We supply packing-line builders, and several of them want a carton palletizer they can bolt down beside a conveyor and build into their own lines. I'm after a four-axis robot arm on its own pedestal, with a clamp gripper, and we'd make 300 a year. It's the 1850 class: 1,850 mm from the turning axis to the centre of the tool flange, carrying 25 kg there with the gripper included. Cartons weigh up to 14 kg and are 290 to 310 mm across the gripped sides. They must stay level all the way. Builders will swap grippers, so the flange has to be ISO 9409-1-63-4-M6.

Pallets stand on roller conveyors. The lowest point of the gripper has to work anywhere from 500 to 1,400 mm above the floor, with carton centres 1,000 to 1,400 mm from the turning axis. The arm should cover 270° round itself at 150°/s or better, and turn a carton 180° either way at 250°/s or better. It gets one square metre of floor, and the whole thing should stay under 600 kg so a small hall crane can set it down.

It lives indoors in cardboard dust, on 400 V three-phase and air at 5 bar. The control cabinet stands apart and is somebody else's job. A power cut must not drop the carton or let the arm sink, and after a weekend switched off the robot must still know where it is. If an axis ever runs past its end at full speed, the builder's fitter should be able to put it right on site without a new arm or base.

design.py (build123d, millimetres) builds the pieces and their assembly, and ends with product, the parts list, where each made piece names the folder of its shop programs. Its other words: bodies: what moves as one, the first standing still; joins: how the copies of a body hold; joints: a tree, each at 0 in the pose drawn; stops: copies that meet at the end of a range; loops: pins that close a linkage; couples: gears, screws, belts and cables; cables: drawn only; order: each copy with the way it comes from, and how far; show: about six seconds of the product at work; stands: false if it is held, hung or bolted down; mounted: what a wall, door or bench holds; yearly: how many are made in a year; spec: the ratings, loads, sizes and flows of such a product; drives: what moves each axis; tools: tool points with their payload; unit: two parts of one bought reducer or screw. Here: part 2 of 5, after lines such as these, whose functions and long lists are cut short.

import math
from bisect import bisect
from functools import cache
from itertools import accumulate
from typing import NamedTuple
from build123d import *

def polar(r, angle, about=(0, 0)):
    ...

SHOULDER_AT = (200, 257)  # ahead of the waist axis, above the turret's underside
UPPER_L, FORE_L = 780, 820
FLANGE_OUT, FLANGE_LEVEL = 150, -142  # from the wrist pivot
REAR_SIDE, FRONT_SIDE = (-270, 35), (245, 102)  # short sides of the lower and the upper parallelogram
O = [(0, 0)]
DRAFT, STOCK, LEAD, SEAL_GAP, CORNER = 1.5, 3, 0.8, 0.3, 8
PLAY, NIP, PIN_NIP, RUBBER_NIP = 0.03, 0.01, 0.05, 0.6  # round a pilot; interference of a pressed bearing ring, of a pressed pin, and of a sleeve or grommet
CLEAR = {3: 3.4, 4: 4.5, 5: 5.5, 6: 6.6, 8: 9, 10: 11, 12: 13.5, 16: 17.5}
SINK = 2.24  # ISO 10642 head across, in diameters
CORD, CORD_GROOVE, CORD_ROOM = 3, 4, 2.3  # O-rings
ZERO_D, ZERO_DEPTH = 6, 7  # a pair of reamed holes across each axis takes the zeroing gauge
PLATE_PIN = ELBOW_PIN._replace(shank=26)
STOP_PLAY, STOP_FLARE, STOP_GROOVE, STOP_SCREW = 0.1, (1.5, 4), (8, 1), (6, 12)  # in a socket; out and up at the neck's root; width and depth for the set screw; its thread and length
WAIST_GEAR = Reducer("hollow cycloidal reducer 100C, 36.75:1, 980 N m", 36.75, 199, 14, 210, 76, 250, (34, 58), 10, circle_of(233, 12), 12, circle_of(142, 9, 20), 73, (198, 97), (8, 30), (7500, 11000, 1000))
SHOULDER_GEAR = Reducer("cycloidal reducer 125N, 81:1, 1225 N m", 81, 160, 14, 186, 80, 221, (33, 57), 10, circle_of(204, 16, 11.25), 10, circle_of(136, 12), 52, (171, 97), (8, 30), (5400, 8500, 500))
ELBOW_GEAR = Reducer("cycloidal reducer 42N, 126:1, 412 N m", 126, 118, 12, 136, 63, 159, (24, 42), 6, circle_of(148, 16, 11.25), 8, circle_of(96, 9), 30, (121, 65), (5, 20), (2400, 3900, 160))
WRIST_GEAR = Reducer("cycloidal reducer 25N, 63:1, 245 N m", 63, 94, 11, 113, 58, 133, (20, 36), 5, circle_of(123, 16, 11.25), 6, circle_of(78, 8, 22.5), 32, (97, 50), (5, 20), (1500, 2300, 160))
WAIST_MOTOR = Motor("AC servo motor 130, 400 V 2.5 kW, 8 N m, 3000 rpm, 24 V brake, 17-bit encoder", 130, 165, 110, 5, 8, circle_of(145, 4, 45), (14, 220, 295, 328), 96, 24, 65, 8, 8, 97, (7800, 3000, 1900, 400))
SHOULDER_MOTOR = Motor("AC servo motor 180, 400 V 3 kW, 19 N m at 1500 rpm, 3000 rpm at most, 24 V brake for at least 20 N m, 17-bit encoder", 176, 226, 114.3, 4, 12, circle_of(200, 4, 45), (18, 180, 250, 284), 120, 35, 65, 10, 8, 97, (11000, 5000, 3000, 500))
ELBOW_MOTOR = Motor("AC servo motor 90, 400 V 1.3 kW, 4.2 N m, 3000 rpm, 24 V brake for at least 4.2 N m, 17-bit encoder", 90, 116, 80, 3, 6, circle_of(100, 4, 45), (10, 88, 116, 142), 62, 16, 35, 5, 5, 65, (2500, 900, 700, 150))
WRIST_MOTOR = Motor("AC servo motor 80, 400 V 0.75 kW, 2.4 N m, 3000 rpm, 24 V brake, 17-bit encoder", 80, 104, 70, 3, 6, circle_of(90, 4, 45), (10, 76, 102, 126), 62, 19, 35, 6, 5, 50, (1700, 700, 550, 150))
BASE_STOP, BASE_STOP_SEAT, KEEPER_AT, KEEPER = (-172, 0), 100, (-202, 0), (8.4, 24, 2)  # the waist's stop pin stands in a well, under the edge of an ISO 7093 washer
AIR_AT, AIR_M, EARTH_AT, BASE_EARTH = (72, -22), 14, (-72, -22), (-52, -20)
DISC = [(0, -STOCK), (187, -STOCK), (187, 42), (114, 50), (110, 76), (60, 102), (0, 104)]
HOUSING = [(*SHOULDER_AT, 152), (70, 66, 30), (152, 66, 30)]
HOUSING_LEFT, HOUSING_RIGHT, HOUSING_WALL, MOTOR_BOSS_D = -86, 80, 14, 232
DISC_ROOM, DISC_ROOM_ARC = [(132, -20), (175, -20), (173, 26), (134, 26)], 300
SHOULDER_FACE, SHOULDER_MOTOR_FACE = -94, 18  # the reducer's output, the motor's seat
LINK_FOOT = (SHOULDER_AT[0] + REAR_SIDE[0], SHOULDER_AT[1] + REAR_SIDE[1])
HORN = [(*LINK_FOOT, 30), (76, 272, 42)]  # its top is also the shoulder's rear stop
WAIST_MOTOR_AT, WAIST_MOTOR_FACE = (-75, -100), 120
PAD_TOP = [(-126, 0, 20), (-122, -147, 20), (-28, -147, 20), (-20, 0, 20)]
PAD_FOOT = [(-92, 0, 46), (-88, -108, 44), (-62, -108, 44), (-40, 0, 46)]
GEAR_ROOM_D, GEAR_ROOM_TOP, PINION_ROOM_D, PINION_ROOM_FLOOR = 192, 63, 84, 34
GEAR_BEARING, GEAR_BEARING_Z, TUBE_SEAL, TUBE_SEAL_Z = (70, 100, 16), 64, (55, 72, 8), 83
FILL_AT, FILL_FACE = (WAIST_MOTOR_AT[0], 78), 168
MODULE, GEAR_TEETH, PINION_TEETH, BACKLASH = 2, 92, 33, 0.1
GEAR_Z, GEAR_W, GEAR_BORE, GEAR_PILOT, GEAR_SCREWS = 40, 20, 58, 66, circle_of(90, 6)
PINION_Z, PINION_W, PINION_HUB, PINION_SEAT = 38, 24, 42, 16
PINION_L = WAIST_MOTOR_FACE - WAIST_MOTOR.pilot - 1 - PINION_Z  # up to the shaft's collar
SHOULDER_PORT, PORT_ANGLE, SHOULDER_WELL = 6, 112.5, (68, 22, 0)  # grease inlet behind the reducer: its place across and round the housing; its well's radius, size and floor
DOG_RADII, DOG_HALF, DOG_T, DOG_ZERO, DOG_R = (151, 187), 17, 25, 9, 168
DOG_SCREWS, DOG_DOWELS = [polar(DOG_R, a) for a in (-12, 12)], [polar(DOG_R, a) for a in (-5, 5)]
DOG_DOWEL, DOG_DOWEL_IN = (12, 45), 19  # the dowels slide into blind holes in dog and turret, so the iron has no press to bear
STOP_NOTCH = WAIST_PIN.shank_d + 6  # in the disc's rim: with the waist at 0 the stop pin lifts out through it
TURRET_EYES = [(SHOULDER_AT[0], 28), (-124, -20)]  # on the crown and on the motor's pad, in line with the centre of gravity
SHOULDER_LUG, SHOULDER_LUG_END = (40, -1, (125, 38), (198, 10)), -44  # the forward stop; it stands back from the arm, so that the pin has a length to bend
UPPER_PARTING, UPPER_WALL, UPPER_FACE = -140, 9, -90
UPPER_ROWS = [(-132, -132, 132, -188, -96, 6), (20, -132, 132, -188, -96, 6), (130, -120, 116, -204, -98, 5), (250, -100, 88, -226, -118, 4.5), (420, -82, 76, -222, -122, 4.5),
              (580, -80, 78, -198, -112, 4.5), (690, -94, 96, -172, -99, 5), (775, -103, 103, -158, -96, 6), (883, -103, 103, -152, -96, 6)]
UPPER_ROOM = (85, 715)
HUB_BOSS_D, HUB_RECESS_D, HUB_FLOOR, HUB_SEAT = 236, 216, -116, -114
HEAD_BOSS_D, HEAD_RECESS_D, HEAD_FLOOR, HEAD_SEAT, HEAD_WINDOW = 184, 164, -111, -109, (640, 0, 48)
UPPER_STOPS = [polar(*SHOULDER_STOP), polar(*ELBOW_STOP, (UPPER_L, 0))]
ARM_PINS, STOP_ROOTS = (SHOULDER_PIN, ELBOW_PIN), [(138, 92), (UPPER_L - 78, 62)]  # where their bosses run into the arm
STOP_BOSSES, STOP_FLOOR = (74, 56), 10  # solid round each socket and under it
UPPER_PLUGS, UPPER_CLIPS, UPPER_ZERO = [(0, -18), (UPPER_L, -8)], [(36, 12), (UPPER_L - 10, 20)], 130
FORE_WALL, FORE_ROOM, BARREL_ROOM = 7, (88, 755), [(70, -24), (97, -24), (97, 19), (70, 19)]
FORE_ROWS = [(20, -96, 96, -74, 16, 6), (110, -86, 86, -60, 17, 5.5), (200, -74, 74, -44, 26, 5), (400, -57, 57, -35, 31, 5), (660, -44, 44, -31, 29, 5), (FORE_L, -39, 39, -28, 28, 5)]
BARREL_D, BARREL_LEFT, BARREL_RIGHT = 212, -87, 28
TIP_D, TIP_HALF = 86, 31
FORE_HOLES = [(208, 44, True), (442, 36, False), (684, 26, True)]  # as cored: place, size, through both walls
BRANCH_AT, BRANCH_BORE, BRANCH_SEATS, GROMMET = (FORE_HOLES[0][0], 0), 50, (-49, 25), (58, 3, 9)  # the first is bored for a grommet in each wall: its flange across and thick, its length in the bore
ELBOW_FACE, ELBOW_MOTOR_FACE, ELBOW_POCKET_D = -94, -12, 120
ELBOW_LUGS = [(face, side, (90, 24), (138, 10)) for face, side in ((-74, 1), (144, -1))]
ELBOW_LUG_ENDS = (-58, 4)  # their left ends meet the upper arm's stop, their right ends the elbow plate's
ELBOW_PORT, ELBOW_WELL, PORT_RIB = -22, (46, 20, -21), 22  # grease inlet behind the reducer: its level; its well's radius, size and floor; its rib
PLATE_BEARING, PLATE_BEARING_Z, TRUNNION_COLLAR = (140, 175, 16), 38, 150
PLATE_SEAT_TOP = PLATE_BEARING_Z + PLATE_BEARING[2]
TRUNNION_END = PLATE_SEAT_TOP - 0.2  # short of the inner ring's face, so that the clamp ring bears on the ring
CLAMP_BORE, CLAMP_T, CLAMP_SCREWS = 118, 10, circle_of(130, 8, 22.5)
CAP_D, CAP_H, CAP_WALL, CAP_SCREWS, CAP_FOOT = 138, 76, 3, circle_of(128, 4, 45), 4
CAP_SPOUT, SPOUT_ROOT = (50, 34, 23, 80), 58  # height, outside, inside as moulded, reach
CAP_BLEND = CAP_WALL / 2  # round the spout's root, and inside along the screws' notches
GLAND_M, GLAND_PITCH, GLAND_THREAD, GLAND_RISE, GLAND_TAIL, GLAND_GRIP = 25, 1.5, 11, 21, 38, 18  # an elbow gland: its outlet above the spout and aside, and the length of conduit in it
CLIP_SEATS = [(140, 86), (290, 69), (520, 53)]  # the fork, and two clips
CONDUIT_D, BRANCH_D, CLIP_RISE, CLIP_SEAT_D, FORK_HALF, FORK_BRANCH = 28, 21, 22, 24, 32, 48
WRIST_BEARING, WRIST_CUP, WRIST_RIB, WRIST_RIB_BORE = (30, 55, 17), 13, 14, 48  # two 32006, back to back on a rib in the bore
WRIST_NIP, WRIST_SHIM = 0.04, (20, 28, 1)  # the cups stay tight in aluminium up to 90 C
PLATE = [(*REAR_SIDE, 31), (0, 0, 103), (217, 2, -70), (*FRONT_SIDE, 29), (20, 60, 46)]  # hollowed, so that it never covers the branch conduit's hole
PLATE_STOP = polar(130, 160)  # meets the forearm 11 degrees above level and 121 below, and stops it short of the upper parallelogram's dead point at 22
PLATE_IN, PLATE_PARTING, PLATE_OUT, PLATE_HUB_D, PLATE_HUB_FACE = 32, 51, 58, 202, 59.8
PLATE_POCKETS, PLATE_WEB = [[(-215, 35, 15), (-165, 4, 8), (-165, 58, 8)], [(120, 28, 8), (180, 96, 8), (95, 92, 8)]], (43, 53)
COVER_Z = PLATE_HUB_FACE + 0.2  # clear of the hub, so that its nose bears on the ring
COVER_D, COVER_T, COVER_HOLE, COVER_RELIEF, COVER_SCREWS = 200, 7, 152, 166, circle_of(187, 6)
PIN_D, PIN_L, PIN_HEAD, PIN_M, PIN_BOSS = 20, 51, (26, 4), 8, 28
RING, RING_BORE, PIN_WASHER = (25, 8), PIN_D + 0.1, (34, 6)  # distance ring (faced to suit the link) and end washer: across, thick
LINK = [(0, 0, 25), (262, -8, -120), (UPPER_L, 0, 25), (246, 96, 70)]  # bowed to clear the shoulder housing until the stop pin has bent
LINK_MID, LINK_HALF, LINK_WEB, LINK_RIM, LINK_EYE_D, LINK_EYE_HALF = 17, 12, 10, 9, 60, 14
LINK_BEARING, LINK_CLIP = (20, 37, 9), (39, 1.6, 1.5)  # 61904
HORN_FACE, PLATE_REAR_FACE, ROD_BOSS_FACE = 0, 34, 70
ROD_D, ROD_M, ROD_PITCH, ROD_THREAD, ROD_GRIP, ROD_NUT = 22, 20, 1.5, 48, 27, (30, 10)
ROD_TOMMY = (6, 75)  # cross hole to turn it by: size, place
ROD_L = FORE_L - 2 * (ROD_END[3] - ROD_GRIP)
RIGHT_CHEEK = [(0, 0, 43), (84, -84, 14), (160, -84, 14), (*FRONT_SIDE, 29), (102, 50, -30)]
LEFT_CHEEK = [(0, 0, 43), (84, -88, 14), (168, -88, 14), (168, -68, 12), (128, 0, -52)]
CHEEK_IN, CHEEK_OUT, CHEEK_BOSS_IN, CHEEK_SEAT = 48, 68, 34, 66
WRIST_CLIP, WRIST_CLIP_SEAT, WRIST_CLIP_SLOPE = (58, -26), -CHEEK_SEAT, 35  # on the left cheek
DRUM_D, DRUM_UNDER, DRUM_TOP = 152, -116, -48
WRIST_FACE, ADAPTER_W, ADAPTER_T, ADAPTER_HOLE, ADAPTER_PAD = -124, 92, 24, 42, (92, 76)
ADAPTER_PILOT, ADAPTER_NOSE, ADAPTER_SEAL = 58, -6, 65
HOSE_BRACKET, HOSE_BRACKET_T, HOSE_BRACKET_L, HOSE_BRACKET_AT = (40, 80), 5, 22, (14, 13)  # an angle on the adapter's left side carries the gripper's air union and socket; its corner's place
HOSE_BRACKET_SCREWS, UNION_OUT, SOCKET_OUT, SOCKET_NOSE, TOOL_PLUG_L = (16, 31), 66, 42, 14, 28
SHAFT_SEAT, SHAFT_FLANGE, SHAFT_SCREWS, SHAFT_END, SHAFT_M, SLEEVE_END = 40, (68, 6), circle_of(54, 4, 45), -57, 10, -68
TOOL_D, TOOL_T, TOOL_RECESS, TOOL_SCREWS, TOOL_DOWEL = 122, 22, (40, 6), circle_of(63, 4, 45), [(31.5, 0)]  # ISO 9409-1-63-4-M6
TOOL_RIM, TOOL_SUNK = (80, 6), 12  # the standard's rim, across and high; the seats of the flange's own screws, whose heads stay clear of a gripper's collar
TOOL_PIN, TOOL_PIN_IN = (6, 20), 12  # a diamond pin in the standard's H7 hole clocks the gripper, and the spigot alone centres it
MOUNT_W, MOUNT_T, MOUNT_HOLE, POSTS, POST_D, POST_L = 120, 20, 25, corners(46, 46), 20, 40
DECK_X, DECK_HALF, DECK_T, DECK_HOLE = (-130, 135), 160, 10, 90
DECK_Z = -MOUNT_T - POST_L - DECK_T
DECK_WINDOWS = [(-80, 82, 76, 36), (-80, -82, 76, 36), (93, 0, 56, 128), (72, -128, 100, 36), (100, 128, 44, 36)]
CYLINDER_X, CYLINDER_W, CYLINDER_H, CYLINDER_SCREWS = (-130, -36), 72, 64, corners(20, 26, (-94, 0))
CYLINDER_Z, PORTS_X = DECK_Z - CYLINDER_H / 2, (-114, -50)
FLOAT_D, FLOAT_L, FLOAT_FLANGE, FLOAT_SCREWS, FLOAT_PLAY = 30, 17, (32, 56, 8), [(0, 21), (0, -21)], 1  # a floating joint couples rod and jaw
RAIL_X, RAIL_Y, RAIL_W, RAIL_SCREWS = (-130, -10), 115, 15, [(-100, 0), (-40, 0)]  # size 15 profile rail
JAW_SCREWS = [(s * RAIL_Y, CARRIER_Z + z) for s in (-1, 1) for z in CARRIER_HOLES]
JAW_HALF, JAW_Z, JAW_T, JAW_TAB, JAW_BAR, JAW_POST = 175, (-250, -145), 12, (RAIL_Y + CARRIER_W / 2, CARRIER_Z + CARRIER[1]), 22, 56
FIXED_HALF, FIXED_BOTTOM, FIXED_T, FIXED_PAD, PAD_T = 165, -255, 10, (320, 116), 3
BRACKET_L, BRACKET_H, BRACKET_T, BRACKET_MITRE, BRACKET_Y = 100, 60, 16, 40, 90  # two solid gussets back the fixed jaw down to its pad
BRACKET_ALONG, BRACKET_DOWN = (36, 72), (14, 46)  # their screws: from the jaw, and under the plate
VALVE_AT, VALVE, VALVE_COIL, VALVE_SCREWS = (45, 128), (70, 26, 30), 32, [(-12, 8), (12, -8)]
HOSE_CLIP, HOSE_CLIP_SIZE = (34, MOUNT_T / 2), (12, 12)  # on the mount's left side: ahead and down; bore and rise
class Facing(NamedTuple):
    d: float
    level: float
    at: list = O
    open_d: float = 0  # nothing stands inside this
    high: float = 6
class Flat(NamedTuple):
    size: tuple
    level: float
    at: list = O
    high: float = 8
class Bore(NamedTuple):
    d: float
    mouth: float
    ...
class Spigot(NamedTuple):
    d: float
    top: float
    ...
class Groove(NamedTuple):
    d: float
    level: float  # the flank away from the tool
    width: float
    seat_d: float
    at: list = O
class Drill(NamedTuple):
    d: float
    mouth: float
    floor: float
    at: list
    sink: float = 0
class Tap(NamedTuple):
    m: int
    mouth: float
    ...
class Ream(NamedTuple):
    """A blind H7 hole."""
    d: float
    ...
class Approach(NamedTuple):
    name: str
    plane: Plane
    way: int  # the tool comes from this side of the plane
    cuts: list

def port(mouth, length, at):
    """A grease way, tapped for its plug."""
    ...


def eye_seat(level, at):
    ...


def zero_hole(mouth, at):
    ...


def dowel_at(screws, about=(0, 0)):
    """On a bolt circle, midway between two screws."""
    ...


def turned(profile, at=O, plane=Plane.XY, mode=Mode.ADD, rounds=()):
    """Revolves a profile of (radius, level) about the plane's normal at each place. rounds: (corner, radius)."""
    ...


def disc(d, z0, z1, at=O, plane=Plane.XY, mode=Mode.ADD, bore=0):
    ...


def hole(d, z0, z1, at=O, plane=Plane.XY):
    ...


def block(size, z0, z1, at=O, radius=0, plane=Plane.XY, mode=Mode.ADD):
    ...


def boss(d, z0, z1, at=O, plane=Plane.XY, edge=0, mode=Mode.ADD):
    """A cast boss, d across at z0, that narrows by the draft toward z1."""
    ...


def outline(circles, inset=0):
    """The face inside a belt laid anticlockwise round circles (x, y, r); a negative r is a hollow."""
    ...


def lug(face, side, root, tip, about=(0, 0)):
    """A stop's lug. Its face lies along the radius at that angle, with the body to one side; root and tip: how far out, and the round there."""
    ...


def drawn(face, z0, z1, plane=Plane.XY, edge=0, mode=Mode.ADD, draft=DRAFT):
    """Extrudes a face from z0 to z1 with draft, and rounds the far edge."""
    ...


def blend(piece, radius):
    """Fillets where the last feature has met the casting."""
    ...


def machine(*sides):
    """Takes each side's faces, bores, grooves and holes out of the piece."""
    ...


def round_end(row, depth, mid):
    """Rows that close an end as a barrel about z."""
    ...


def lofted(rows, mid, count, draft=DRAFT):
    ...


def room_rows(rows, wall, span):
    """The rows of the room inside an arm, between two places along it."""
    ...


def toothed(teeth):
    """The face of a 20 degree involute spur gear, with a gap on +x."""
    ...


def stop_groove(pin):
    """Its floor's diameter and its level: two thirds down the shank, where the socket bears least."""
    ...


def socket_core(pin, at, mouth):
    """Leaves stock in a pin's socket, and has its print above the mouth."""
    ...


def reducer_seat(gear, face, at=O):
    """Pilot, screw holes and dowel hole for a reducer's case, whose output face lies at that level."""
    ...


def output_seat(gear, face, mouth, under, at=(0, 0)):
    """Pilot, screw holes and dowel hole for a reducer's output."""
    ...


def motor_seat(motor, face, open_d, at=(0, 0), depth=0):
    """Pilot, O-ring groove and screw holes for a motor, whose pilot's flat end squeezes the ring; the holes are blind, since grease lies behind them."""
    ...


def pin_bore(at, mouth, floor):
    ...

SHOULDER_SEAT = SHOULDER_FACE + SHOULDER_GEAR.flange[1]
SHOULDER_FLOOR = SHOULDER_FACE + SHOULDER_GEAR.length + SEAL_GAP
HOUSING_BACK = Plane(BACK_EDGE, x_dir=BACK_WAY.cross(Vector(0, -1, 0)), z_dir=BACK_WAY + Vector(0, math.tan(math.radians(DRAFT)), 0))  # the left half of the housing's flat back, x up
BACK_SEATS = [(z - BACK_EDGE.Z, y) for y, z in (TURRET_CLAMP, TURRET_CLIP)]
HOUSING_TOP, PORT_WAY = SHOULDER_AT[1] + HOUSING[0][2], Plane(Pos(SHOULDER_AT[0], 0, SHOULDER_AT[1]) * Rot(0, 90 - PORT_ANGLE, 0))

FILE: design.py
TURRET_CUTS = [
    Approach("underside", Plane.XY, -1, [
        Facing(2 * DISC[1][0] + 8, 0, open_d=GEAR_ROOM_D - 8, high=STOCK), *reducer_seat(WAIST_GEAR, -WAIST_GEAR.flange[1]),
        Bore(GEAR_ROOM_D, 18, GEAR_ROOM_TOP, open_d=GEAR_ROOM_D - 8), Bore(GEAR_ROOM_D - 28, GEAR_ROOM_TOP - STOCK - 1, GEAR_ROOM_TOP, open_d=60),
        Bore(GEAR_BEARING[1] + PLAY, GEAR_ROOM_TOP, GEAR_BEARING_Z + GEAR_BEARING[2], open_d=60, fit=True),
        Bore(92, GEAR_BEARING_Z + GEAR_BEARING[2], TUBE_SEAL_Z, open_d=60), Bore(TUBE_SEAL[1], TUBE_SEAL_Z, TUBE_SEAL_Z + TUBE_SEAL[2], open_d=60, fit=True),
        Tap(8, 0, 17, DOG_SCREWS), Ream(DOG_DOWEL[0] + PLAY, 0, DOG_DOWEL[1] - DOG_DOWEL_IN + 0.5, DOG_DOWELS), Bore(STOP_NOTCH, 0, DISC[3][1], [BASE_STOP])]),
    Approach("left", Plane.XZ, -1, [
        Facing(SHOULDER_GEAR.flange_d + 9, SHOULDER_SEAT, [SHOULDER_AT], SHOULDER_GEAR.case_d - 10, STOCK), *reducer_seat(SHOULDER_GEAR, SHOULDER_FACE, [SHOULDER_AT]),
        Bore(SHOULDER_GEAR.case_d - 28, SHOULDER_FLOOR - STOCK - 1, SHOULDER_FLOOR, [SHOULDER_AT], 60), Facing(PIN_WASHER[0] + 4, HORN_FACE - PIN_BOSS, [LINK_FOOT], high=4),
        Bore(SHOULDER_WELL[1], SHOULDER_FLOOR, SHOULDER_WELL[2], [polar(SHOULDER_WELL[0], PORT_ANGLE, SHOULDER_AT)])]),
    Approach("right", Plane.XZ, 1, [
        Facing(SHOULDER_MOTOR.across + 8, SHOULDER_MOTOR_FACE, [SHOULDER_AT], 66, STOCK), *motor_seat(SHOULDER_MOTOR, SHOULDER_MOTOR_FACE, 66, SHOULDER_AT, 20),
        Facing(66, HORN_FACE, [LINK_FOOT], high=STOCK), pin_bore(LINK_FOOT, HORN_FACE, HORN_FACE - PIN_BOSS),
        Facing(34, FILL_FACE, [FILL_AT], high=STOCK), port(FILL_FACE, 30, FILL_AT)]),
    Approach("top", Plane.XY, 1, [
        Flat((160, 160), WAIST_MOTOR_FACE, [(WAIST_MOTOR_AT[0], WAIST_MOTOR_AT[1] - 5)], 7), *motor_seat(WAIST_MOTOR, WAIST_MOTOR_FACE, PINION_ROOM_D - 4, WAIST_MOTOR_AT, 15),
        *eye_seat(HOUSING_TOP - 2.5, TURRET_EYES[:1]), *eye_seat(WAIST_MOTOR_FACE, TURRET_EYES[1:])]),
    Approach("crown", PORT_WAY, 1, [port(HOUSING[0][2], HOUSING[0][2] - SHOULDER_WELL[0] - 9, (0, SHOULDER_PORT))]),
    Approach("front", Plane.YZ, 1, [zero_hole(SHOULDER_AT[0] + HOUSING[0][2], (30, SHOULDER_AT[1]))]),
    Approach("back", HOUSING_BACK, 1, [Tap(5, 0, 9.5, BACK_SEATS[:1]), Tap(5, 0, HOUSING_WALL, BACK_SEATS[1:], True)])]


@cache
def turret_outside():
    side = Plane.XZ
    with BuildPart() as turret:
        drawn(outline(HOUSING), 0, HOUSING_RIGHT, side, 5)
        drawn(outline(HOUSING), 0, HOUSING_LEFT, side, 8)
        drawn(outline(HOUSING, HOUSING_WALL), HOUSING_RIGHT, 2, side, 6, Mode.SUBTRACT)
        boss(MOTOR_BOSS_D, 2, SHOULDER_MOTOR_FACE + STOCK, [SHOULDER_AT], side)
        drawn(outline(HORN), 0, HORN_FACE - PIN_BOSS - STOCK, side, 5)
        boss(56, 0, HORN_FACE + STOCK, [LINK_FOOT], side)
        drawn(lug(*SHOULDER_LUG, SHOULDER_AT), 0, SHOULDER_LUG_END, side, 4)
        drawn(outline(HOUSING, HOUSING_WALL), HOUSING_LEFT, SHOULDER_SEAT - STOCK, side, 6, Mode.SUBTRACT)
        boss(SHOULDER_GEAR.case_d - 6, SHOULDER_SEAT - STOCK, SHOULDER_FLOOR - STOCK, [SHOULDER_AT], side, 4, Mode.SUBTRACT)
        turned([(0, -20), (36, -20), (35, 0), (36, 25), (0, 25)], [SHOULDER_AT], side, Mode.SUBTRACT)
        turned(DISC, rounds=[(2, 16), (3, 8), (4, 20), (5, 20)])
        loft([Pos(0, 0, 36) * outline(PAD_FOOT), Pos(0, 0, WAIST_MOTOR_FACE - 24) * outline(PAD_TOP)], ruled=True)
        extrude(Pos(0, 0, WAIST_MOTOR_FACE - 24) * outline(PAD_TOP), amount=24 + STOCK)
        boss(34, 100, FILL_FACE + STOCK, [FILL_AT], side)
        blend(turret, 3)
    return turret.part


@cache
def turret_core():
    with BuildPart() as core:
        turned([(0, -50), (GEAR_ROOM_D / 2 - STOCK, -50), (GEAR_ROOM_D / 2 - STOCK, GEAR_ROOM_TOP - STOCK), (30, GEAR_ROOM_TOP - STOCK), (30, 165), (0, 165)], rounds=[(2, 4)])
        turned([(0, PINION_ROOM_FLOOR), (PINION_ROOM_D / 2, PINION_ROOM_FLOOR), (PINION_ROOM_D / 2, 165), (0, 165)], [WAIST_MOTOR_AT], rounds=[(1, 3)])
        with BuildSketch(Plane.XZ.rotated((0, 0, 180 - DISC_ROOM_ARC / 2))) as sketch:
            Polygon(*DISC_ROOM, align=None)
            fillet(sketch.vertices().filter_by(lambda v: v.Y > 0), 8)
        revolve(axis=Axis.Z, revolution_arc=DISC_ROOM_ARC)
    return core.part


def make_turret():
    with BuildPart() as turret:
        add(turret_outside())
        add(turret_core(), mode=Mode.SUBTRACT)
        machine(*TURRET_CUTS)
    return turret.part


GEAR_TIP, GEAR_SEAT, GEAR_HUB_TOP = MODULE * (GEAR_TEETH + 2) / 2, GEAR_BEARING[0] + NIP, GEAR_BEARING_Z + GEAR_BEARING[2] - GEAR_Z
GEAR_OUTSIDE = [(GEAR_TIP, 0), (GEAR_TIP, GEAR_W), (38, GEAR_W), (38, GEAR_BEARING_Z - GEAR_Z), (GEAR_SEAT / 2, GEAR_BEARING_Z - GEAR_Z), (GEAR_SEAT / 2, GEAR_HUB_TOP - 1), (GEAR_BEARING[0] / 2 - 1, GEAR_HUB_TOP)]
GEAR_INSIDE = [(GEAR_PILOT / 2 + LEAD, 0), (GEAR_PILOT / 2 + 0.01, LEAD), (GEAR_PILOT / 2 + 0.01, 5), (GEAR_BORE / 2, 5), (GEAR_BORE / 2, GEAR_HUB_TOP)]
GEAR_CUTS = Approach("hub side", Plane.XY, 1, [Drill(CLEAR[6], GEAR_W, 0, GEAR_SCREWS), Bore(11, GEAR_W, GEAR_W - 7, GEAR_SCREWS, CLEAR[6])])


def make_centre_gear():
    with BuildPart() as gear:
        extrude(toothed(GEAR_TEETH), amount=GEAR_W)
        turned([(0, GEAR_W), *GEAR_OUTSIDE[2:], (0, GEAR_HUB_TOP)])
        turned([(0, 0), *GEAR_INSIDE, (0, GEAR_HUB_TOP)], mode=Mode.SUBTRACT)
        machine(GEAR_CUTS)
    return gear.part


PINION_TIP, PINION_BORE = MODULE * (PINION_TEETH + 2) / 2, WAIST_MOTOR.shaft_d + 0.01
PINION_OUTSIDE = [(PINION_TIP, 0), (PINION_TIP, PINION_W), (PINION_HUB / 2, PINION_W), (PINION_HUB / 2, PINION_L - 1), (PINION_HUB / 2 - 1, PINION_L)]
PINION_INSIDE = [(PIN_WASHER[0] / 2 + 0.25, 0), (PIN_WASHER[0] / 2 + 0.25, PINION_SEAT), (PINION_BORE / 2, PINION_SEAT), (PINION_BORE / 2, PINION_L - LEAD), (PINION_BORE / 2 + LEAD, PINION_L)]
KEYWAY_TO = WAIST_MOTOR.shaft_d / 2 + 3.3  # DIN 6885


def make_waist_pinion():  # keyed, and drawn against the shaft's collar by the end screw
    with BuildPart() as pinion:
        extrude(toothed(PINION_TEETH), amount=PINION_W)
        turned([(0, PINION_W), *PINION_OUTSIDE[2:], (0, PINION_L)])
        turned([(0, 0), *PINION_INSIDE, (0, PINION_L)], mode=Mode.SUBTRACT)
        block((KEYWAY_TO, WAIST_MOTOR.key), 0, PINION_L, [(KEYWAY_TO / 2, 0)], mode=Mode.SUBTRACT)
    return pinion.part


DOG_CUTS = [Approach("underside", Plane.XY, -1, [Drill(CLEAR[8], 0, DOG_T, DOG_SCREWS), Bore(15, 0, 9, DOG_SCREWS, CLEAR[8])]),
            Approach("top", Plane.XY, 1, [Ream(DOG_DOWEL[0] + PLAY, DOG_T, DOG_DOWEL_IN - 1, DOG_DOWELS, 0.7)]),  # the dowels stand on the drill's cone
            Approach("outside", Plane.YZ, 1, [Ream(ZERO_D, DOG_RADII[1], DOG_RADII[1] - DOG_RADII[0] + 1, [(0, DOG_ZERO)])])]


def make_stop_dog(machined=True):
    with BuildPart() as dog:
        with BuildSketch(Plane.XZ.rotated((0, 0, -DOG_HALF))):
            Polygon((DOG_RADII[0], 0), (DOG_RADII[1], 0), (DOG_RADII[1], DOG_T), (DOG_RADII[0], DOG_T), align=None)
        revolve(axis=Axis.Z, revolution_arc=2 * DOG_HALF)
        fillet(dog.edges().filter_by(Axis.Z), 3)
        if machined:
            machine(*DOG_CUTS)
    return dog.part


# ================================================================ upper arm
ELBOW_AT = (UPPER_L, 0)
TOP_OF_ARM = Plane(origin=(0, 0, 0), x_dir=(1, 0, 0), z_dir=(0, 1, 0))
STOP_SEATS = list(zip(ARM_PINS, UPPER_STOPS, STOP_ROOTS, STOP_BOSSES))
UPPER_CUTS = [
    Approach("inner side", Plane.XY, 1, [
        Facing(HUB_BOSS_D + 4, UPPER_FACE, high=STOCK), Facing(HEAD_BOSS_D + 4, UPPER_FACE, [ELBOW_AT], high=STOCK),
        *(Facing(round(d + math.dist(at, root)) + 4, UPPER_FACE, [((at[0] + root[0]) / 2, (at[1] + root[1]) / 2)], high=STOCK) for _, at, root, d in STOP_SEATS),
        *output_seat(SHOULDER_GEAR, SHOULDER_FACE, UPPER_FACE, HUB_FLOOR), *output_seat(ELBOW_GEAR, ELBOW_FACE, UPPER_FACE, HEAD_FLOOR, ELBOW_AT),
        *(c for pin, at, *_ in STOP_SEATS for c in (Drill(pin.shank_d - 0.5, UPPER_FACE, UPPER_FACE - pin.shank, [at]), Bore(pin.shank_d, UPPER_FACE, UPPER_FACE - pin.shank, [at], pin.shank_d - 0.5, True)))]),
    Approach("outer side", Plane.XY, -1, [
        Facing(160, HUB_SEAT, high=STOCK), Facing(116, HEAD_SEAT, [ELBOW_AT], high=STOCK), Tap(5, HUB_SEAT, 9.5, UPPER_CLIPS[:1]), Tap(5, HEAD_SEAT, 9.5, UPPER_CLIPS[1:]),
        port(HUB_SEAT, SHOULDER_FACE - HUB_SEAT + 0.5, UPPER_PLUGS[0]), port(HEAD_SEAT, ELBOW_FACE - HEAD_SEAT + 0.5, UPPER_PLUGS[1])]),
    Approach("front", TOP_OF_ARM, -1, [zero_hole(UPPER_ROWS[0][1], (0, UPPER_ZERO))]),
    Approach("back", TOP_OF_ARM, 1, [
        zero_hole(UPPER_ROWS[-1][2], (UPPER_L, UPPER_ZERO)), *(Tap(STOP_SCREW[0], y + d / 2, (d - pin.shank_d) / 2 + 1, [(x, -UPPER_FACE - stop_groove(pin)[1])], True) for pin, (x, y), _, d in STOP_SEATS)])]


def stop_bosses(mode=Mode.ADD):
    for pin, at, root, d in STOP_SEATS:
        plan = outline([(*at, d / 2), (*root, d / 2)])
        drawn(plan, UPPER_PARTING, UPPER_FACE + STOCK, mode=mode)
        drawn(plan, UPPER_PARTING, min(UPPER_FACE - pin.shank - STOP_FLOOR, UPPER_PARTING - STOP_FLOOR), edge=8, mode=mode)


@cache
def upper_arm_outside():
    first, *rows, last = UPPER_ROWS
    with BuildPart() as arm:
        lofted(round_end(first, first[2], UPPER_PARTING) + rows + round_end(last, -last[2], UPPER_PARTING)[::-1], UPPER_PARTING, 40, 2 * DRAFT)
        boss(HUB_BOSS_D, UPPER_PARTING + 8, UPPER_FACE + STOCK)
        boss(HEAD_BOSS_D, UPPER_PARTING + 8, UPPER_FACE + STOCK, [ELBOW_AT])
        stop_bosses()
    return arm.part


@cache
def upper_arm_prints():
    with BuildPart() as prints:
        boss(HUB_RECESS_D, HUB_FLOOR, -240, edge=0)
        boss(HEAD_RECESS_D, HEAD_FLOOR, UPPER_PARTING, [ELBOW_AT])
        drawn(outline([HEAD_WINDOW, (*ELBOW_AT, HEAD_RECESS_D / 2 + 1)]), UPPER_PARTING + 4, -230)
        for pin, at, *_ in STOP_SEATS:
            socket_core(pin, at, UPPER_FACE + STOCK)
    return prints.part


@cache
def upper_arm_core():
    with BuildPart() as core:
        lofted(room_rows(UPPER_ROWS, UPPER_WALL, UPPER_ROOM), UPPER_PARTING, 16, 2 * DRAFT)
        stop_bosses(Mode.SUBTRACT)
        add(upper_arm_prints())
    return core.part


def make_upper_arm():
    with BuildPart() as arm:
        add(upper_arm_outside())
        add(upper_arm_core(), mode=Mode.SUBTRACT)
        machine(*UPPER_CUTS)
    return arm.part


# ================================================================ forearm
TIP_AT = (FORE_L, 0)
WRIST_STACK = WRIST_BEARING[2] + WRIST_RIB / 2
ELBOW_SEAT, ELBOW_FLOOR = ELBOW_FACE + ELBOW_GEAR.flange[1], ELBOW_FACE + ELBOW_GEAR.length + SEAL_GAP
FORE_CUTS = [
    Approach("left", Plane.XY, -1, [
        Facing(BARREL_D + 90, BARREL_LEFT, open_d=150, high=STOCK), Bore(ELBOW_GEAR.flange_d + 3, BARREL_LEFT, ELBOW_SEAT, open_d=ELBOW_GEAR.case_d - 8),
        *reducer_seat(ELBOW_GEAR, ELBOW_FACE), Bore(ELBOW_GEAR.case_d - 28, ELBOW_FLOOR - STOCK - 1, ELBOW_FLOOR, open_d=40), Facing(TIP_D + 4, -TIP_HALF, [TIP_AT], 40, STOCK),
        Bore(ELBOW_WELL[1], ELBOW_FLOOR, ELBOW_WELL[2], [(-ELBOW_WELL[0], 0)]), Bore(WRIST_BEARING[1] - WRIST_NIP, -TIP_HALF, -WRIST_RIB / 2, [TIP_AT], 40, True),
        Bore(WRIST_RIB_BORE, -WRIST_RIB / 2, WRIST_RIB / 2 + 1, [TIP_AT], 40),
        Facing(GROMMET[0] + 8, BRANCH_SEATS[0], [BRANCH_AT], 40, STOCK), Bore(BRANCH_BORE, BRANCH_SEATS[0], BRANCH_SEATS[0] + 18, [BRANCH_AT], 40)]),
    Approach("right", Plane.XY, 1, [
        Facing(TRUNNION_COLLAR + 12, TRUNNION_END, open_d=110, high=STOCK), Spigot(PLATE_BEARING[0] - PLAY, TRUNNION_END, PLATE_BEARING_Z, TRUNNION_COLLAR + 12, True),
        Bore(ELBOW_POCKET_D, TRUNNION_END, ELBOW_MOTOR_FACE, open_d=ELBOW_POCKET_D - 12),
        Bore(ELBOW_POCKET_D - 28, ELBOW_MOTOR_FACE + STOCK + 1, ELBOW_MOTOR_FACE, open_d=40),
        *motor_seat(ELBOW_MOTOR, ELBOW_MOTOR_FACE, 40), Tap(4, TRUNNION_END, 12, CLAMP_SCREWS),
        Facing(TIP_D + 4, TIP_HALF, [TIP_AT], 40, STOCK), Bore(WRIST_BEARING[1] - WRIST_NIP, TIP_HALF, WRIST_RIB / 2, [TIP_AT], 40, True),
        Facing(GROMMET[0] + 2, BRANCH_SEATS[1], [BRANCH_AT], 40, STOCK), Bore(BRANCH_BORE, BRANCH_SEATS[1], BRANCH_SEATS[1] - 12, [BRANCH_AT], 40)]),
    Approach("top", TOP_OF_ARM, 1, [c for x, y in CLIP_SEATS for c in (Facing(30, y, [(x, 0)], high=STOCK), Tap(5, y, 14, [(x, 0)], True))]),
    Approach("back", Plane.YZ, -1, [port(-BARREL_D / 2, BARREL_D / 2 - ELBOW_WELL[0] - 7, (0, ELBOW_PORT)), zero_hole(-BARREL_D / 2 + 1, (0, -62))])]


@cache
def forearm_outside():
    with BuildPart() as arm:
        lofted(FORE_ROWS, 0, 20)
        lean = math.tan(math.radians(DRAFT))
        turned([(0, BARREL_LEFT - STOCK), (BARREL_D / 2 + BARREL_LEFT * lean, BARREL_LEFT - STOCK), (BARREL_D / 2, 0), (BARREL_D / 2 - BARREL_RIGHT * lean, BARREL_RIGHT), (TRUNNION_COLLAR / 2 + 1, BARREL_RIGHT),
                (TRUNNION_COLLAR / 2 - 1, TRUNNION_END + STOCK), (0, TRUNNION_END + STOCK)], rounds=[(1, 4), (3, 5), (4, 3)])
        blend(arm, 5)
        turned([(0, -TIP_HALF - STOCK), (TIP_D / 2 - 1, -TIP_HALF - STOCK), (TIP_D / 2, 0), (TIP_D / 2 - 1, TIP_HALF + STOCK), (0, TIP_HALF + STOCK)], [TIP_AT], rounds=[(1, 6), (3, 6)])
        blend(arm, 8)
        for sizes in ELBOW_LUGS:
            for end in ELBOW_LUG_ENDS:
                drawn(lug(*sizes), 0, end, edge=3)
        boss(GROMMET[0] + 4, BRANCH_SEATS[0] + 14, BRANCH_SEATS[0] - STOCK, [BRANCH_AT])
        for x, y in CLIP_SEATS:
            boss(CLIP_SEAT_D, y - 10, y + STOCK, [(x, 0)], TOP_OF_ARM)
    return arm.part


@cache
def forearm_prints():
    """The cores of the barrel and the tip, and the prints that carry the long core."""
    with BuildPart() as prints:
        wide, narrow, pocket = ELBOW_GEAR.flange_d / 2 - 2, ELBOW_GEAR.case_d / 2 - STOCK, ELBOW_POCKET_D / 2 - STOCK
        turned([(0, -120), (wide - 2, -120), (wide, ELBOW_SEAT - STOCK), (narrow, ELBOW_SEAT - STOCK), (narrow, ELBOW_FLOOR - STOCK), (21, ELBOW_FLOOR - STOCK), (21, ELBOW_MOTOR_FACE + STOCK),
                (pocket, ELBOW_MOTOR_FACE + STOCK), (pocket - 2, 95), (0, 95)], rounds=[(2, 3), (4, 3), (7, 3)])
        for x, d, both in [*FORE_HOLES, (FORE_L, 43, True)]:
            turned([(0, -70), (d / 2 - 1.5, -70), (d / 2, 0), *([(d / 2 - 1.5, 60), (0, 60)] if both else [(0, 0)])], [(x, 0)])
    return prints.part


@cache
def forearm_core():
    with BuildPart() as core:
        lofted(room_rows(FORE_ROWS, FORE_WALL, FORE_ROOM), 0, 14)
        turned(BARREL_ROOM, rounds=[(k, 8) for k in range(4)])
        disc(PORT_RIB, -BARREL_D / 2, 0, [(0, ELBOW_PORT)], Plane.YZ, Mode.SUBTRACT)
        block((22, 96), BARREL_ROOM[0][1] - 1, 11, [(FORE_ROOM[0], 0)], 6)  # joins the two rooms
        add(forearm_prints())
    return core.part


def make_forearm():
    with BuildPart() as arm:
        add(forearm_outside())
        add(forearm_core(), mode=Mode.SUBTRACT)
        machine(*FORE_CUTS)
    return arm.part

SPOUT_PLANE = Plane(origin=(0, 0, CAP_SPOUT[0]), z_dir=(-1, 0, 0))


def cap_notch(x, y, r):
    return outline([(x, y, r), (1.2 * x, 1.2 * y, r + 2)])


@cache
def cap_outside():
    with BuildPart() as cap:
        boss(CAP_D, 0, CAP_H, edge=10)
        for x, y in CAP_SCREWS:
            drawn(cap_notch(x, y, 4.2), CAP_FOOT, CAP_H, mode=Mode.SUBTRACT, draft=-DRAFT)
    return cap.part


@cache
def cap_room():
    with BuildPart() as room:
        boss(CAP_D - 2 * CAP_WALL, 0, CAP_H - CAP_WALL, edge=10 - CAP_WALL)
        for x, y in CAP_SCREWS:
            drawn(cap_notch(x, y, 4.2 + CAP_WALL - 0.5), 0, CAP_H, mode=Mode.SUBTRACT, draft=-DRAFT)
            fillet(room.edges(Select.NEW).filter_by(lambda e: e.center().Z > CAP_FOOT), CAP_BLEND)
        disc(CLEAR[4], 0, CAP_FOOT, CAP_SCREWS)
    return room.part


def spout_bore():
    """The way for the cables, from inside the cap."""
    return Solid.make_cone(CAP_SPOUT[2] / 2 - 0.3, CAP_SPOUT[2] / 2, CAP_SPOUT[3] - SPOUT_ROOT, SPOUT_PLANE.offset(SPOUT_ROOT))


CAP_CUTS = Approach("spout", SPOUT_PLANE, 1, [Tap(GLAND_M, CAP_SPOUT[3], CAP_SPOUT[3] - SPOUT_ROOT, O, True, GLAND_PITCH)])


def make_motor_cap(machined=True):
    with BuildPart() as cap:
        add(cap_outside())
        boss(CAP_SPOUT[1], SPOUT_ROOT, CAP_SPOUT[3], plane=SPOUT_PLANE)
        blend(cap, CAP_BLEND)
        add([cap_room(), spout_bore()], mode=Mode.SUBTRACT)
        if machined:
            machine(CAP_CUTS)
    return cap.part


# ================================================================ levelling gear
PLATE_CUTS = [
    Approach("inner side", Plane.XY, -1, [Facing(70, PLATE_REAR_FACE, [REAR_SIDE], high=STOCK), Bore(PIN_WASHER[0] + 2, PLATE_IN, ROD_BOSS_FACE - PIN_BOSS, [FRONT_SIDE]),
                                          Bore(PLATE_PIN.shank_d, PLATE_IN, PLATE_OUT, [PLATE_STOP], fit=True)]),
    Approach("outer side", Plane.XY, 1, [
        Facing(PLATE_HUB_D + 4, PLATE_HUB_FACE, open_d=156, high=STOCK), Bore(PLATE_BEARING[1] + PLAY, PLATE_HUB_FACE, PLATE_BEARING_Z, open_d=156, fit=True), Bore(COVER_RELIEF, PLATE_BEARING_Z, PLATE_IN, open_d=156),
        Tap(5, PLATE_HUB_FACE, 11, COVER_SCREWS), Facing(60, PLATE_REAR_FACE + PIN_BOSS, [REAR_SIDE], high=STOCK), pin_bore(REAR_SIDE, PLATE_REAR_FACE + PIN_BOSS, PLATE_REAR_FACE),
        Facing(60, ROD_BOSS_FACE, [FRONT_SIDE], high=STOCK), pin_bore(FRONT_SIDE, ROD_BOSS_FACE, ROD_BOSS_FACE - PIN_BOSS)])]


@cache
def elbow_plate_casting():
    with BuildPart() as plate:
        drawn(outline(PLATE), PLATE_PARTING, PLATE_OUT, edge=5)
        drawn(outline(PLATE), PLATE_PARTING, PLATE_IN, edge=3)
        for pocket in PLATE_POCKETS:
            for face, web in zip((PLATE_IN, PLATE_OUT), PLATE_WEB):
                drawn(outline(pocket), face, web, edge=4, mode=Mode.SUBTRACT, draft=3)
        boss(PLATE_HUB_D, PLATE_PARTING, PLATE_HUB_FACE + STOCK)
        blend(plate, 4)
        boss(54, PLATE_PARTING, PLATE_REAR_FACE + PIN_BOSS + STOCK, [REAR_SIDE])
        blend(plate, 4)
        boss(54, PLATE_PARTING, ROD_BOSS_FACE + STOCK, [FRONT_SIDE])
        blend(plate, 4)
        turned([(0, PLATE_IN), (80, PLATE_IN), (79, PLATE_PARTING), (80, PLATE_HUB_FACE + STOCK), (0, PLATE_HUB_FACE + STOCK)], mode=Mode.SUBTRACT)
    return plate.part


def make_elbow_plate():
    with BuildPart() as plate:
        add(elbow_plate_casting())
        machine(*PLATE_CUTS)
    return plate.part


COVER_NOSE = round(PLATE_SEAT_TOP - COVER_Z)
COVER_OUTSIDE = [(PLATE_BEARING[1] / 2 - LEAD, COVER_NOSE), (PLATE_BEARING[1] / 2 - 0.05, COVER_NOSE + LEAD), (PLATE_BEARING[1] / 2 - 0.05, 0), (COVER_D / 2, 0), (COVER_D / 2, COVER_T - 1), (COVER_D / 2 - 1, COVER_T)]
COVER_INSIDE = [(COVER_RELIEF / 2, COVER_NOSE), (COVER_RELIEF / 2, 1), (COVER_HOLE / 2, 1), (COVER_HOLE / 2, COVER_T)]
COVER_CUTS = Approach("outside", Plane.XY, 1, [Drill(CLEAR[5], COVER_T, 0, COVER_SCREWS, 10.4)])


def make_bearing_cover():
    with BuildPart() as cover:
        turned(COVER_OUTSIDE + COVER_INSIDE[::-1])
        machine(COVER_CUTS)
    return cover.part


CLAMP_CUTS = Approach("outside", Plane.XY, 1, [Drill(CLEAR[4], CLAMP_T, 0, CLAMP_SCREWS, SINK * 4), Tap(4, CLAMP_T, CLAMP_T, CAP_SCREWS, True)])


def make_clamp_ring():  # holds the crossed roller bearing's inner ring, and carries the motor cap
    with BuildPart() as ring:
        disc(TRUNNION_COLLAR, 0, CLAMP_T, bore=CLAMP_BORE)
        machine(CLAMP_CUTS)
    return ring.part


LINK_EYES, LINK_SEAT = [(0, 0), (UPPER_L, 0)], HORN_FACE + RING[1]
LINK_CUTS = [
    Approach("left", Plane.XY, -1, [Facing(LINK_EYE_D + 4, LINK_MID - LINK_EYE_HALF, LINK_EYES, high=STOCK)]),
    Approach("right", Plane.XY, 1, [
        Facing(LINK_EYE_D + 4, LINK_MID + LINK_EYE_HALF, LINK_EYES, high=STOCK), Drill(32, LINK_MID + LINK_EYE_HALF, LINK_MID - LINK_EYE_HALF, LINK_EYES),
        Bore(LINK_BEARING[1] - NIP, LINK_MID + LINK_EYE_HALF, LINK_SEAT, LINK_EYES, 32, True), Groove(LINK_CLIP[0], LINK_SEAT + 2 * LINK_BEARING[2], LINK_CLIP[1], LINK_BEARING[1], LINK_EYES)])]


@cache
def rear_link_casting():
    with BuildPart() as link:
        for way in (1, -1):
            drawn(outline(LINK), LINK_MID, LINK_MID + way * LINK_HALF, edge=3)
        for way in (1, -1):
            drawn(outline(LINK, LINK_RIM), LINK_MID + way * LINK_HALF, LINK_MID + way * LINK_WEB / 2, edge=3, mode=Mode.SUBTRACT, draft=5)
        for way in (1, -1):
            boss(LINK_EYE_D, LINK_MID, LINK_MID + way * (LINK_EYE_HALF + STOCK), LINK_EYES)
    return link.part


def make_rear_link():
    with BuildPart() as link:
        add(rear_link_casting())
        machine(*LINK_CUTS)
    return link.part


PIN_R = (PIN_D - PLAY) / 2
PIN_OUTSIDE = [(PIN_R - LEAD, -PIN_L), (PIN_R, LEAD - PIN_L), (PIN_R, 0), (PIN_HEAD[0] / 2, 0), (PIN_HEAD[0] / 2, PIN_HEAD[1] - 1), (PIN_HEAD[0] / 2 - 1, PIN_HEAD[1])]
PIN_CUTS = Approach("end", Plane.XY, -1, [Tap(PIN_M, -PIN_L, 20, O)])


@cache
def make_pivot_pin():
    with BuildPart() as pin:
        turned([(0, -PIN_L), *PIN_OUTSIDE, (0, PIN_HEAD[1])])
        machine(PIN_CUTS)
    return pin.part


@cache
def make_distance_ring():
    with BuildPart() as ring:
        disc(RING[0], 0, RING[1], bore=RING_BORE)
    return ring.part


WASHER_CUTS = Approach("outside", Plane.XY, 1, [Drill(CLEAR[PIN_M], PIN_WASHER[1], 0, O, SINK * PIN_M)])


@cache
def make_pin_washer():
    with BuildPart() as washer:
        disc(PIN_WASHER[0], 0, PIN_WASHER[1])
        machine(WASHER_CUTS)
    return washer.part


ROD_OUTSIDE = [(ROD_M / 2 - 1.2, 0), (ROD_M / 2, 1.2), (ROD_M / 2, ROD_THREAD), (ROD_D / 2, ROD_THREAD + 1), (ROD_D / 2, ROD_L - ROD_THREAD - 1), (ROD_M / 2, ROD_L - ROD_THREAD), (ROD_M / 2, ROD_L - 1.2), (ROD_M / 2 - 1.2, ROD_L)]
ROD_CUTS = Approach("side", Plane.YZ, 1, [Drill(ROD_TOMMY[0], ROD_D / 2, -ROD_D / 2, [(0, ROD_L - ROD_TOMMY[1])])])


def make_levelling_rod():
    """Right-handed at the elbow and left-handed at the wrist: a turn tilts the flange by 0.65 degrees."""
    with BuildPart() as rod:
        turned([(0, 0), *ROD_OUTSIDE, (0, ROD_L)])
        machine(ROD_CUTS)
    return rod.part


# ================================================================ wrist
DRUM_AT = (FLANGE_OUT, 0)
WRIST_SEAT, WRIST_FLOOR = WRIST_FACE + WRIST_GEAR.flange[1], WRIST_FACE + WRIST_GEAR.length + SEAL_GAP
WRIST_CUTS = [
    Approach("underside", TOP_OF_ARM, -1, [
        Facing(DRUM_D + 4, DRUM_UNDER, [DRUM_AT], 126, STOCK), Bore(WRIST_GEAR.flange_d + 3, DRUM_UNDER, WRIST_SEAT, [DRUM_AT], WRIST_GEAR.case_d - 8),
        *reducer_seat(WRIST_GEAR, WRIST_FACE, [DRUM_AT]), Bore(WRIST_GEAR.case_d - 28, WRIST_FLOOR - STOCK - 1, WRIST_FLOOR, [DRUM_AT], 50),
        Bore(ADAPTER_PILOT, WRIST_FLOOR, DRUM_TOP + STOCK, [DRUM_AT], 50, True)]),
    Approach("top", TOP_OF_ARM, 1, [Flat((ADAPTER_PAD[0] + 50, ADAPTER_PAD[1] + 2), DRUM_TOP, [DRUM_AT], STOCK), Bore(ADAPTER_SEAL + 2 * CORD, DRUM_TOP, DRUM_TOP - CORD_ROOM, [DRUM_AT], 50)]),
    Approach("right", Plane.XY, 1, [
        Facing(SHAFT_FLANGE[0] + 2, CHEEK_SEAT, high=STOCK), Drill(SHAFT_SEAT - 0.5, CHEEK_SEAT, -CHEEK_OUT, O), Bore(SHAFT_SEAT, CHEEK_SEAT, -CHEEK_OUT, open_d=SHAFT_SEAT - 0.5, fit=True), Tap(5, CHEEK_SEAT, 12, SHAFT_SCREWS),
        Facing(60, ROD_BOSS_FACE, [FRONT_SIDE], high=STOCK), pin_bore(FRONT_SIDE, ROD_BOSS_FACE, ROD_BOSS_FACE - PIN_BOSS - STOCK)]),
    Approach("left", Plane.XY, -1, [Facing(54, ROD_BOSS_FACE - PIN_BOSS, [FRONT_SIDE], high=STOCK), Facing(32, WRIST_CLIP_SEAT, [WRIST_CLIP], high=STOCK), Tap(5, WRIST_CLIP_SEAT, 10, [WRIST_CLIP])]),
    Approach("motor screws", TOP_OF_ARM, 1, motor_seat(WRIST_MOTOR, DRUM_TOP, 0, DRUM_AT)[2:]),
    Approach("front", Plane.YZ, 1, [zero_hole(FLANGE_OUT + DRUM_D / 2, (-76, 0))])]


@cache
def wrist_casting():
    with BuildPart() as wrist:
        drawn(outline(RIGHT_CHEEK), CHEEK_IN, CHEEK_OUT, edge=6)
        drawn(outline(LEFT_CHEEK), -CHEEK_IN, -CHEEK_OUT, edge=6)
        for way in (1, -1):
            boss(78, way * CHEEK_IN, way * CHEEK_BOSS_IN, edge=3)
        boss(48, CHEEK_IN, ROD_BOSS_FACE - PIN_BOSS - STOCK, [FRONT_SIDE])
        boss(46, CHEEK_IN, ROD_BOSS_FACE + STOCK, [FRONT_SIDE])
        turned([(0, DRUM_UNDER - STOCK), (DRUM_D / 2, DRUM_UNDER - STOCK), (DRUM_D / 2, DRUM_TOP - 3), (0, DRUM_TOP - 1)], [DRUM_AT], TOP_OF_ARM, rounds=[(1, 9), (2, 8)])
        block(ADAPTER_PAD, DRUM_TOP - 4, DRUM_TOP + STOCK, [DRUM_AT], 4, TOP_OF_ARM)
        wide, narrow = WRIST_GEAR.flange_d / 2 - 2, WRIST_GEAR.case_d / 2 - STOCK
        turned([(0, DRUM_UNDER - STOCK), (wide, DRUM_UNDER - STOCK), (wide, WRIST_SEAT - STOCK), (narrow, WRIST_SEAT - STOCK), (narrow, WRIST_FLOOR - STOCK), (26, WRIST_FLOOR - STOCK), (26, DRUM_TOP + STOCK), (0, DRUM_TOP + STOCK)],
               [DRUM_AT], TOP_OF_ARM, Mode.SUBTRACT, [(2, 3), (4, 3)])
    return wrist.part


def make_wrist_housing():
    with BuildPart() as wrist:
        add(wrist_casting())
        machine(*WRIST_CUTS)
    return wrist.part


SHAFT_OUTSIDE = [(WRIST_BEARING[0] / 2 - LEAD, SHAFT_END), (WRIST_BEARING[0] / 2, SHAFT_END + LEAD), (WRIST_BEARING[0] / 2, WRIST_STACK), (SHAFT_SEAT / 2 - LEAD, WRIST_STACK), (SHAFT_SEAT / 2 - 0.01, WRIST_STACK + LEAD), (SHAFT_SEAT / 2 - 0.01, CHEEK_SEAT),
                 (SHAFT_FLANGE[0] / 2, CHEEK_SEAT), (SHAFT_FLANGE[0] / 2, CHEEK_SEAT + SHAFT_FLANGE[1] - 1), (SHAFT_FLANGE[0] / 2 - 1, CHEEK_SEAT + SHAFT_FLANGE[1])]
SHAFT_CUTS = [Approach("end", Plane.XY, -1, [Tap(SHAFT_M, SHAFT_END, 22, O)]), Approach("flange", Plane.XY, 1, [Drill(CLEAR[5], CHEEK_SEAT + SHAFT_FLANGE[1], CHEEK_SEAT, SHAFT_SCREWS, SINK * 5)])]


def make_wrist_shaft():
    with BuildPart() as shaft:
        turned([(0, SHAFT_END), *SHAFT_OUTSIDE, (0, SHAFT_OUTSIDE[-1][1])])
        machine(*SHAFT_CUTS)
    return shaft.part


SLEEVE_FLOOR = SHAFT_END - WRIST_SHIM[2]
SLEEVE_OUTSIDE = [(SHAFT_SEAT / 2 - LEAD, SLEEVE_END), (SHAFT_SEAT / 2 - 0.01, SLEEVE_END + LEAD), (SHAFT_SEAT / 2 - 0.01, -WRIST_STACK - LEAD), (SHAFT_SEAT / 2 - LEAD, -WRIST_STACK)]
SLEEVE_INSIDE = [(SINK * SHAFT_M / 2, SLEEVE_END), (CLEAR[SHAFT_M] / 2, SLEEVE_END + (SINK * SHAFT_M - CLEAR[SHAFT_M]) / 2), (CLEAR[SHAFT_M] / 2, SLEEVE_FLOOR), (WRIST_BEARING[0] / 2 + 0.02, SLEEVE_FLOOR),
                 (WRIST_BEARING[0] / 2 + 0.02, -WRIST_STACK - LEAD), (WRIST_BEARING[0] / 2 + LEAD, -WRIST_STACK)]


def make_wrist_sleeve():  # it seats on the shaft's end through shims, which are picked at assembly for 0.05 of preload
    with BuildPart() as sleeve:
        turned(SLEEVE_OUTSIDE + SLEEVE_INSIDE[::-1])
    return sleeve.part


ADAPTER_CUTS = [
    Approach("underside", Plane.XY, -1, [Spigot(ADAPTER_PILOT - PLAY, ADAPTER_NOSE, 0, 1.5 * ADAPTER_W, True), Drill(ADAPTER_HOLE, ADAPTER_NOSE, ADAPTER_T, O), Drill(CLEAR[6], 0, ADAPTER_T, WRIST_MOTOR.at)]),
    Approach("top", Plane.XY, 1, motor_seat(WRIST_MOTOR, ADAPTER_T, ADAPTER_HOLE)[:2]),
    Approach("front", Plane.YZ, 1, [port(ADAPTER_W / 2, ADAPTER_W / 2 - 15, (0, 11))]),
    Approach("left", Plane.XZ, -1, [Tap(5, -ADAPTER_W / 2, 13, [(HOSE_BRACKET_AT[0] - x, HOSE_BRACKET_AT[1]) for x in HOSE_BRACKET_SCREWS])])]


def make_motor_adapter():
    with BuildPart() as adapter:
        block((ADAPTER_W, ADAPTER_W), ADAPTER_NOSE, ADAPTER_T, radius=CORNER)
        machine(*ADAPTER_CUTS)
    return adapter.part


def angle_iron(legs, wall, length):
    with BuildSketch(mode=Mode.PRIVATE) as sketch:
        Polygon((0, 0), (legs[0], 0), (legs[0], wall), (wall, wall), (wall, legs[1]), (0, legs[1]), align=None)
    extrude(sketch.sketch, amount=length / 2, both=True)


HOSE_BRACKET_CUTS = [Approach("short leg", TOP_OF_ARM, -1, [Drill(CLEAR[5], 0, HOSE_BRACKET_T, [(x, 0) for x in HOSE_BRACKET_SCREWS])]),
                     Approach("long leg", Plane.YZ, -1, [Drill(AIR_M + 0.5, 0, HOSE_BRACKET_T, [(UNION_OUT, 0), (SOCKET_OUT, 0)])])]


def make_hose_bracket():
    with BuildPart() as bracket:
        angle_iron(HOSE_BRACKET, HOSE_BRACKET_T, HOSE_BRACKET_L)
        machine(*HOSE_BRACKET_CUTS)
    return bracket.part


TOOL_SEAT = WRIST_FACE - FLANGE_LEVEL
TOOL_OUTSIDE = [(TOOL_RIM[0] / 2 - 1, 0), (TOOL_RIM[0] / 2, 1), (TOOL_RIM[0] / 2, TOOL_RIM[1]), (TOOL_D / 2 - 1, TOOL_RIM[1]), (TOOL_D / 2, TOOL_RIM[1] + 1), (TOOL_D / 2, TOOL_T - 1), (TOOL_D / 2 - 1, TOOL_T)]
TOOL_INSIDE = [(TOOL_RECESS[0] / 2 + LEAD, 0), (TOOL_RECESS[0] / 2, LEAD), (TOOL_RECESS[0] / 2, TOOL_RECESS[1]), (0, TOOL_RECESS[1]), (0, TOOL_SEAT), ((WRIST_GEAR.nose_d + PLAY) / 2, TOOL_SEAT),
               ((WRIST_GEAR.nose_d + PLAY) / 2, TOOL_T - LEAD), (WRIST_GEAR.nose_d / 2 + LEAD, TOOL_T)]
TOOL_CUTS = [
    Approach("tool face", Plane.XY, -1, [
        Drill(CLEAR[6], 0, TOOL_SEAT, WRIST_GEAR.out_at), Bore(11, 0, TOOL_SUNK, WRIST_GEAR.out_at, CLEAR[6]), Bore(WRIST_GEAR.dowel[0] + PLAY, 0, TOOL_SEAT, [dowel_at(WRIST_GEAR.out_at)], fit=True),
        Tap(6, 0, 11, TOOL_SCREWS), Bore(TOOL_PIN[0], 0, TOOL_SEAT, TOOL_DOWEL, fit=True), port(TOOL_RECESS[1], TOOL_SEAT - TOOL_RECESS[1] + 1, (0, 0))]),
    Approach("rim", Plane.YZ, 1, [zero_hole(TOOL_D / 2, (0, (TOOL_RIM[1] + TOOL_T) / 2))])]


def make_tool_flange():
    with BuildPart() as flange:
        turned(TOOL_OUTSIDE + TOOL_INSIDE[::-1])
        machine(*TOOL_CUTS)
    return flange.part


# ================================================================ gripper
MOUNT_CUTS = [
    Approach("top", Plane.XY, 1, [Spigot(TOOL_RECESS[0] - PLAY, 5, 0, 1.5 * MOUNT_W, True), Drill(CLEAR[6], 0, -MOUNT_T, TOOL_SCREWS), Bore(TOOL_PIN[0], 0, -MOUNT_T, TOOL_DOWEL, fit=True), Tap(8, 0, MOUNT_T, POSTS, True),
                                  Drill(MOUNT_HOLE, 5, -MOUNT_T, O)]),  # the way to the wrist's grease outlet
    Approach("underside", Plane.XY, -1, [Bore(11, -MOUNT_T, 8 - MOUNT_T, TOOL_SCREWS, CLEAR[6])]),
    Approach("left", TOP_OF_ARM, 1, [Tap(5, MOUNT_W / 2, 11, [HOSE_CLIP])])]


def make_gripper_mount():
    with BuildPart() as mount:
        block((MOUNT_W, MOUNT_W), -MOUNT_T, 5, radius=CORNER)
        machine(*MOUNT_CUTS)
    return mount.part


@cache
def make_gripper_post():
    with BuildPart() as post:
        disc(POST_D, 0, POST_L, bore=CLEAR[8])
    return post.part


DECK_SCREWS = [(DECK_X[1] - x, s * BRACKET_Y) for s in (-1, 1) for x in BRACKET_ALONG]
FIXED_SCREWS = [(s * BRACKET_Y, DECK_Z - z) for s in (-1, 1) for z in BRACKET_DOWN]
DECK_RAIL_SCREWS = [(x, s * RAIL_Y) for s in (-1, 1) for x, _ in RAIL_SCREWS]
VALVE_TAPS = [(VALVE_AT[0] + x, VALVE_AT[1] + y) for x, y in VALVE_SCREWS]
DECK_CUTS = Approach("underside", Plane.XY, -1, [
    Drill(CLEAR[8], 0, DECK_T, POSTS, SINK * 8), Drill(CLEAR[8], 0, DECK_T, CYLINDER_SCREWS + DECK_SCREWS), Drill(CLEAR[5], 0, DECK_T, DECK_RAIL_SCREWS), Tap(4, 0, DECK_T, VALVE_TAPS, True)])


def make_gripper_plate(machined=True):
    with BuildPart() as plate:
        block((DECK_X[1] - DECK_X[0], 2 * DECK_HALF), 0, DECK_T, [(sum(DECK_X) / 2, 0)], 6)
        hole(DECK_HOLE, 0, DECK_T)
        for x, y, *size in DECK_WINDOWS:
            block(size, 0, DECK_T, [(x, y)], 10, mode=Mode.SUBTRACT)
        if machined:
            machine(DECK_CUTS)
    return plate.part


FIXED_CUTS = Approach("outside", Plane.XY, 1, [Drill(CLEAR[8], FIXED_T, 0, FIXED_SCREWS)])


def make_fixed_jaw(machined=True):
    top = DECK_Z + DECK_T
    with BuildPart() as jaw:
        block((2 * FIXED_HALF, top - FIXED_BOTTOM), 0, FIXED_T, [(0, (top + FIXED_BOTTOM) / 2)], 5)
        if machined:
            machine(FIXED_CUTS)
    return jaw.part


FLOAT_TAPS = [(y, CYLINDER_Z + z) for y, z in FLOAT_SCREWS]
JAW_CUTS = Approach("outside", Plane.XY, 1, [Drill(CLEAR[8], JAW_T, 0, JAW_SCREWS), Tap(6, JAW_T, JAW_T, FLOAT_TAPS, True)])
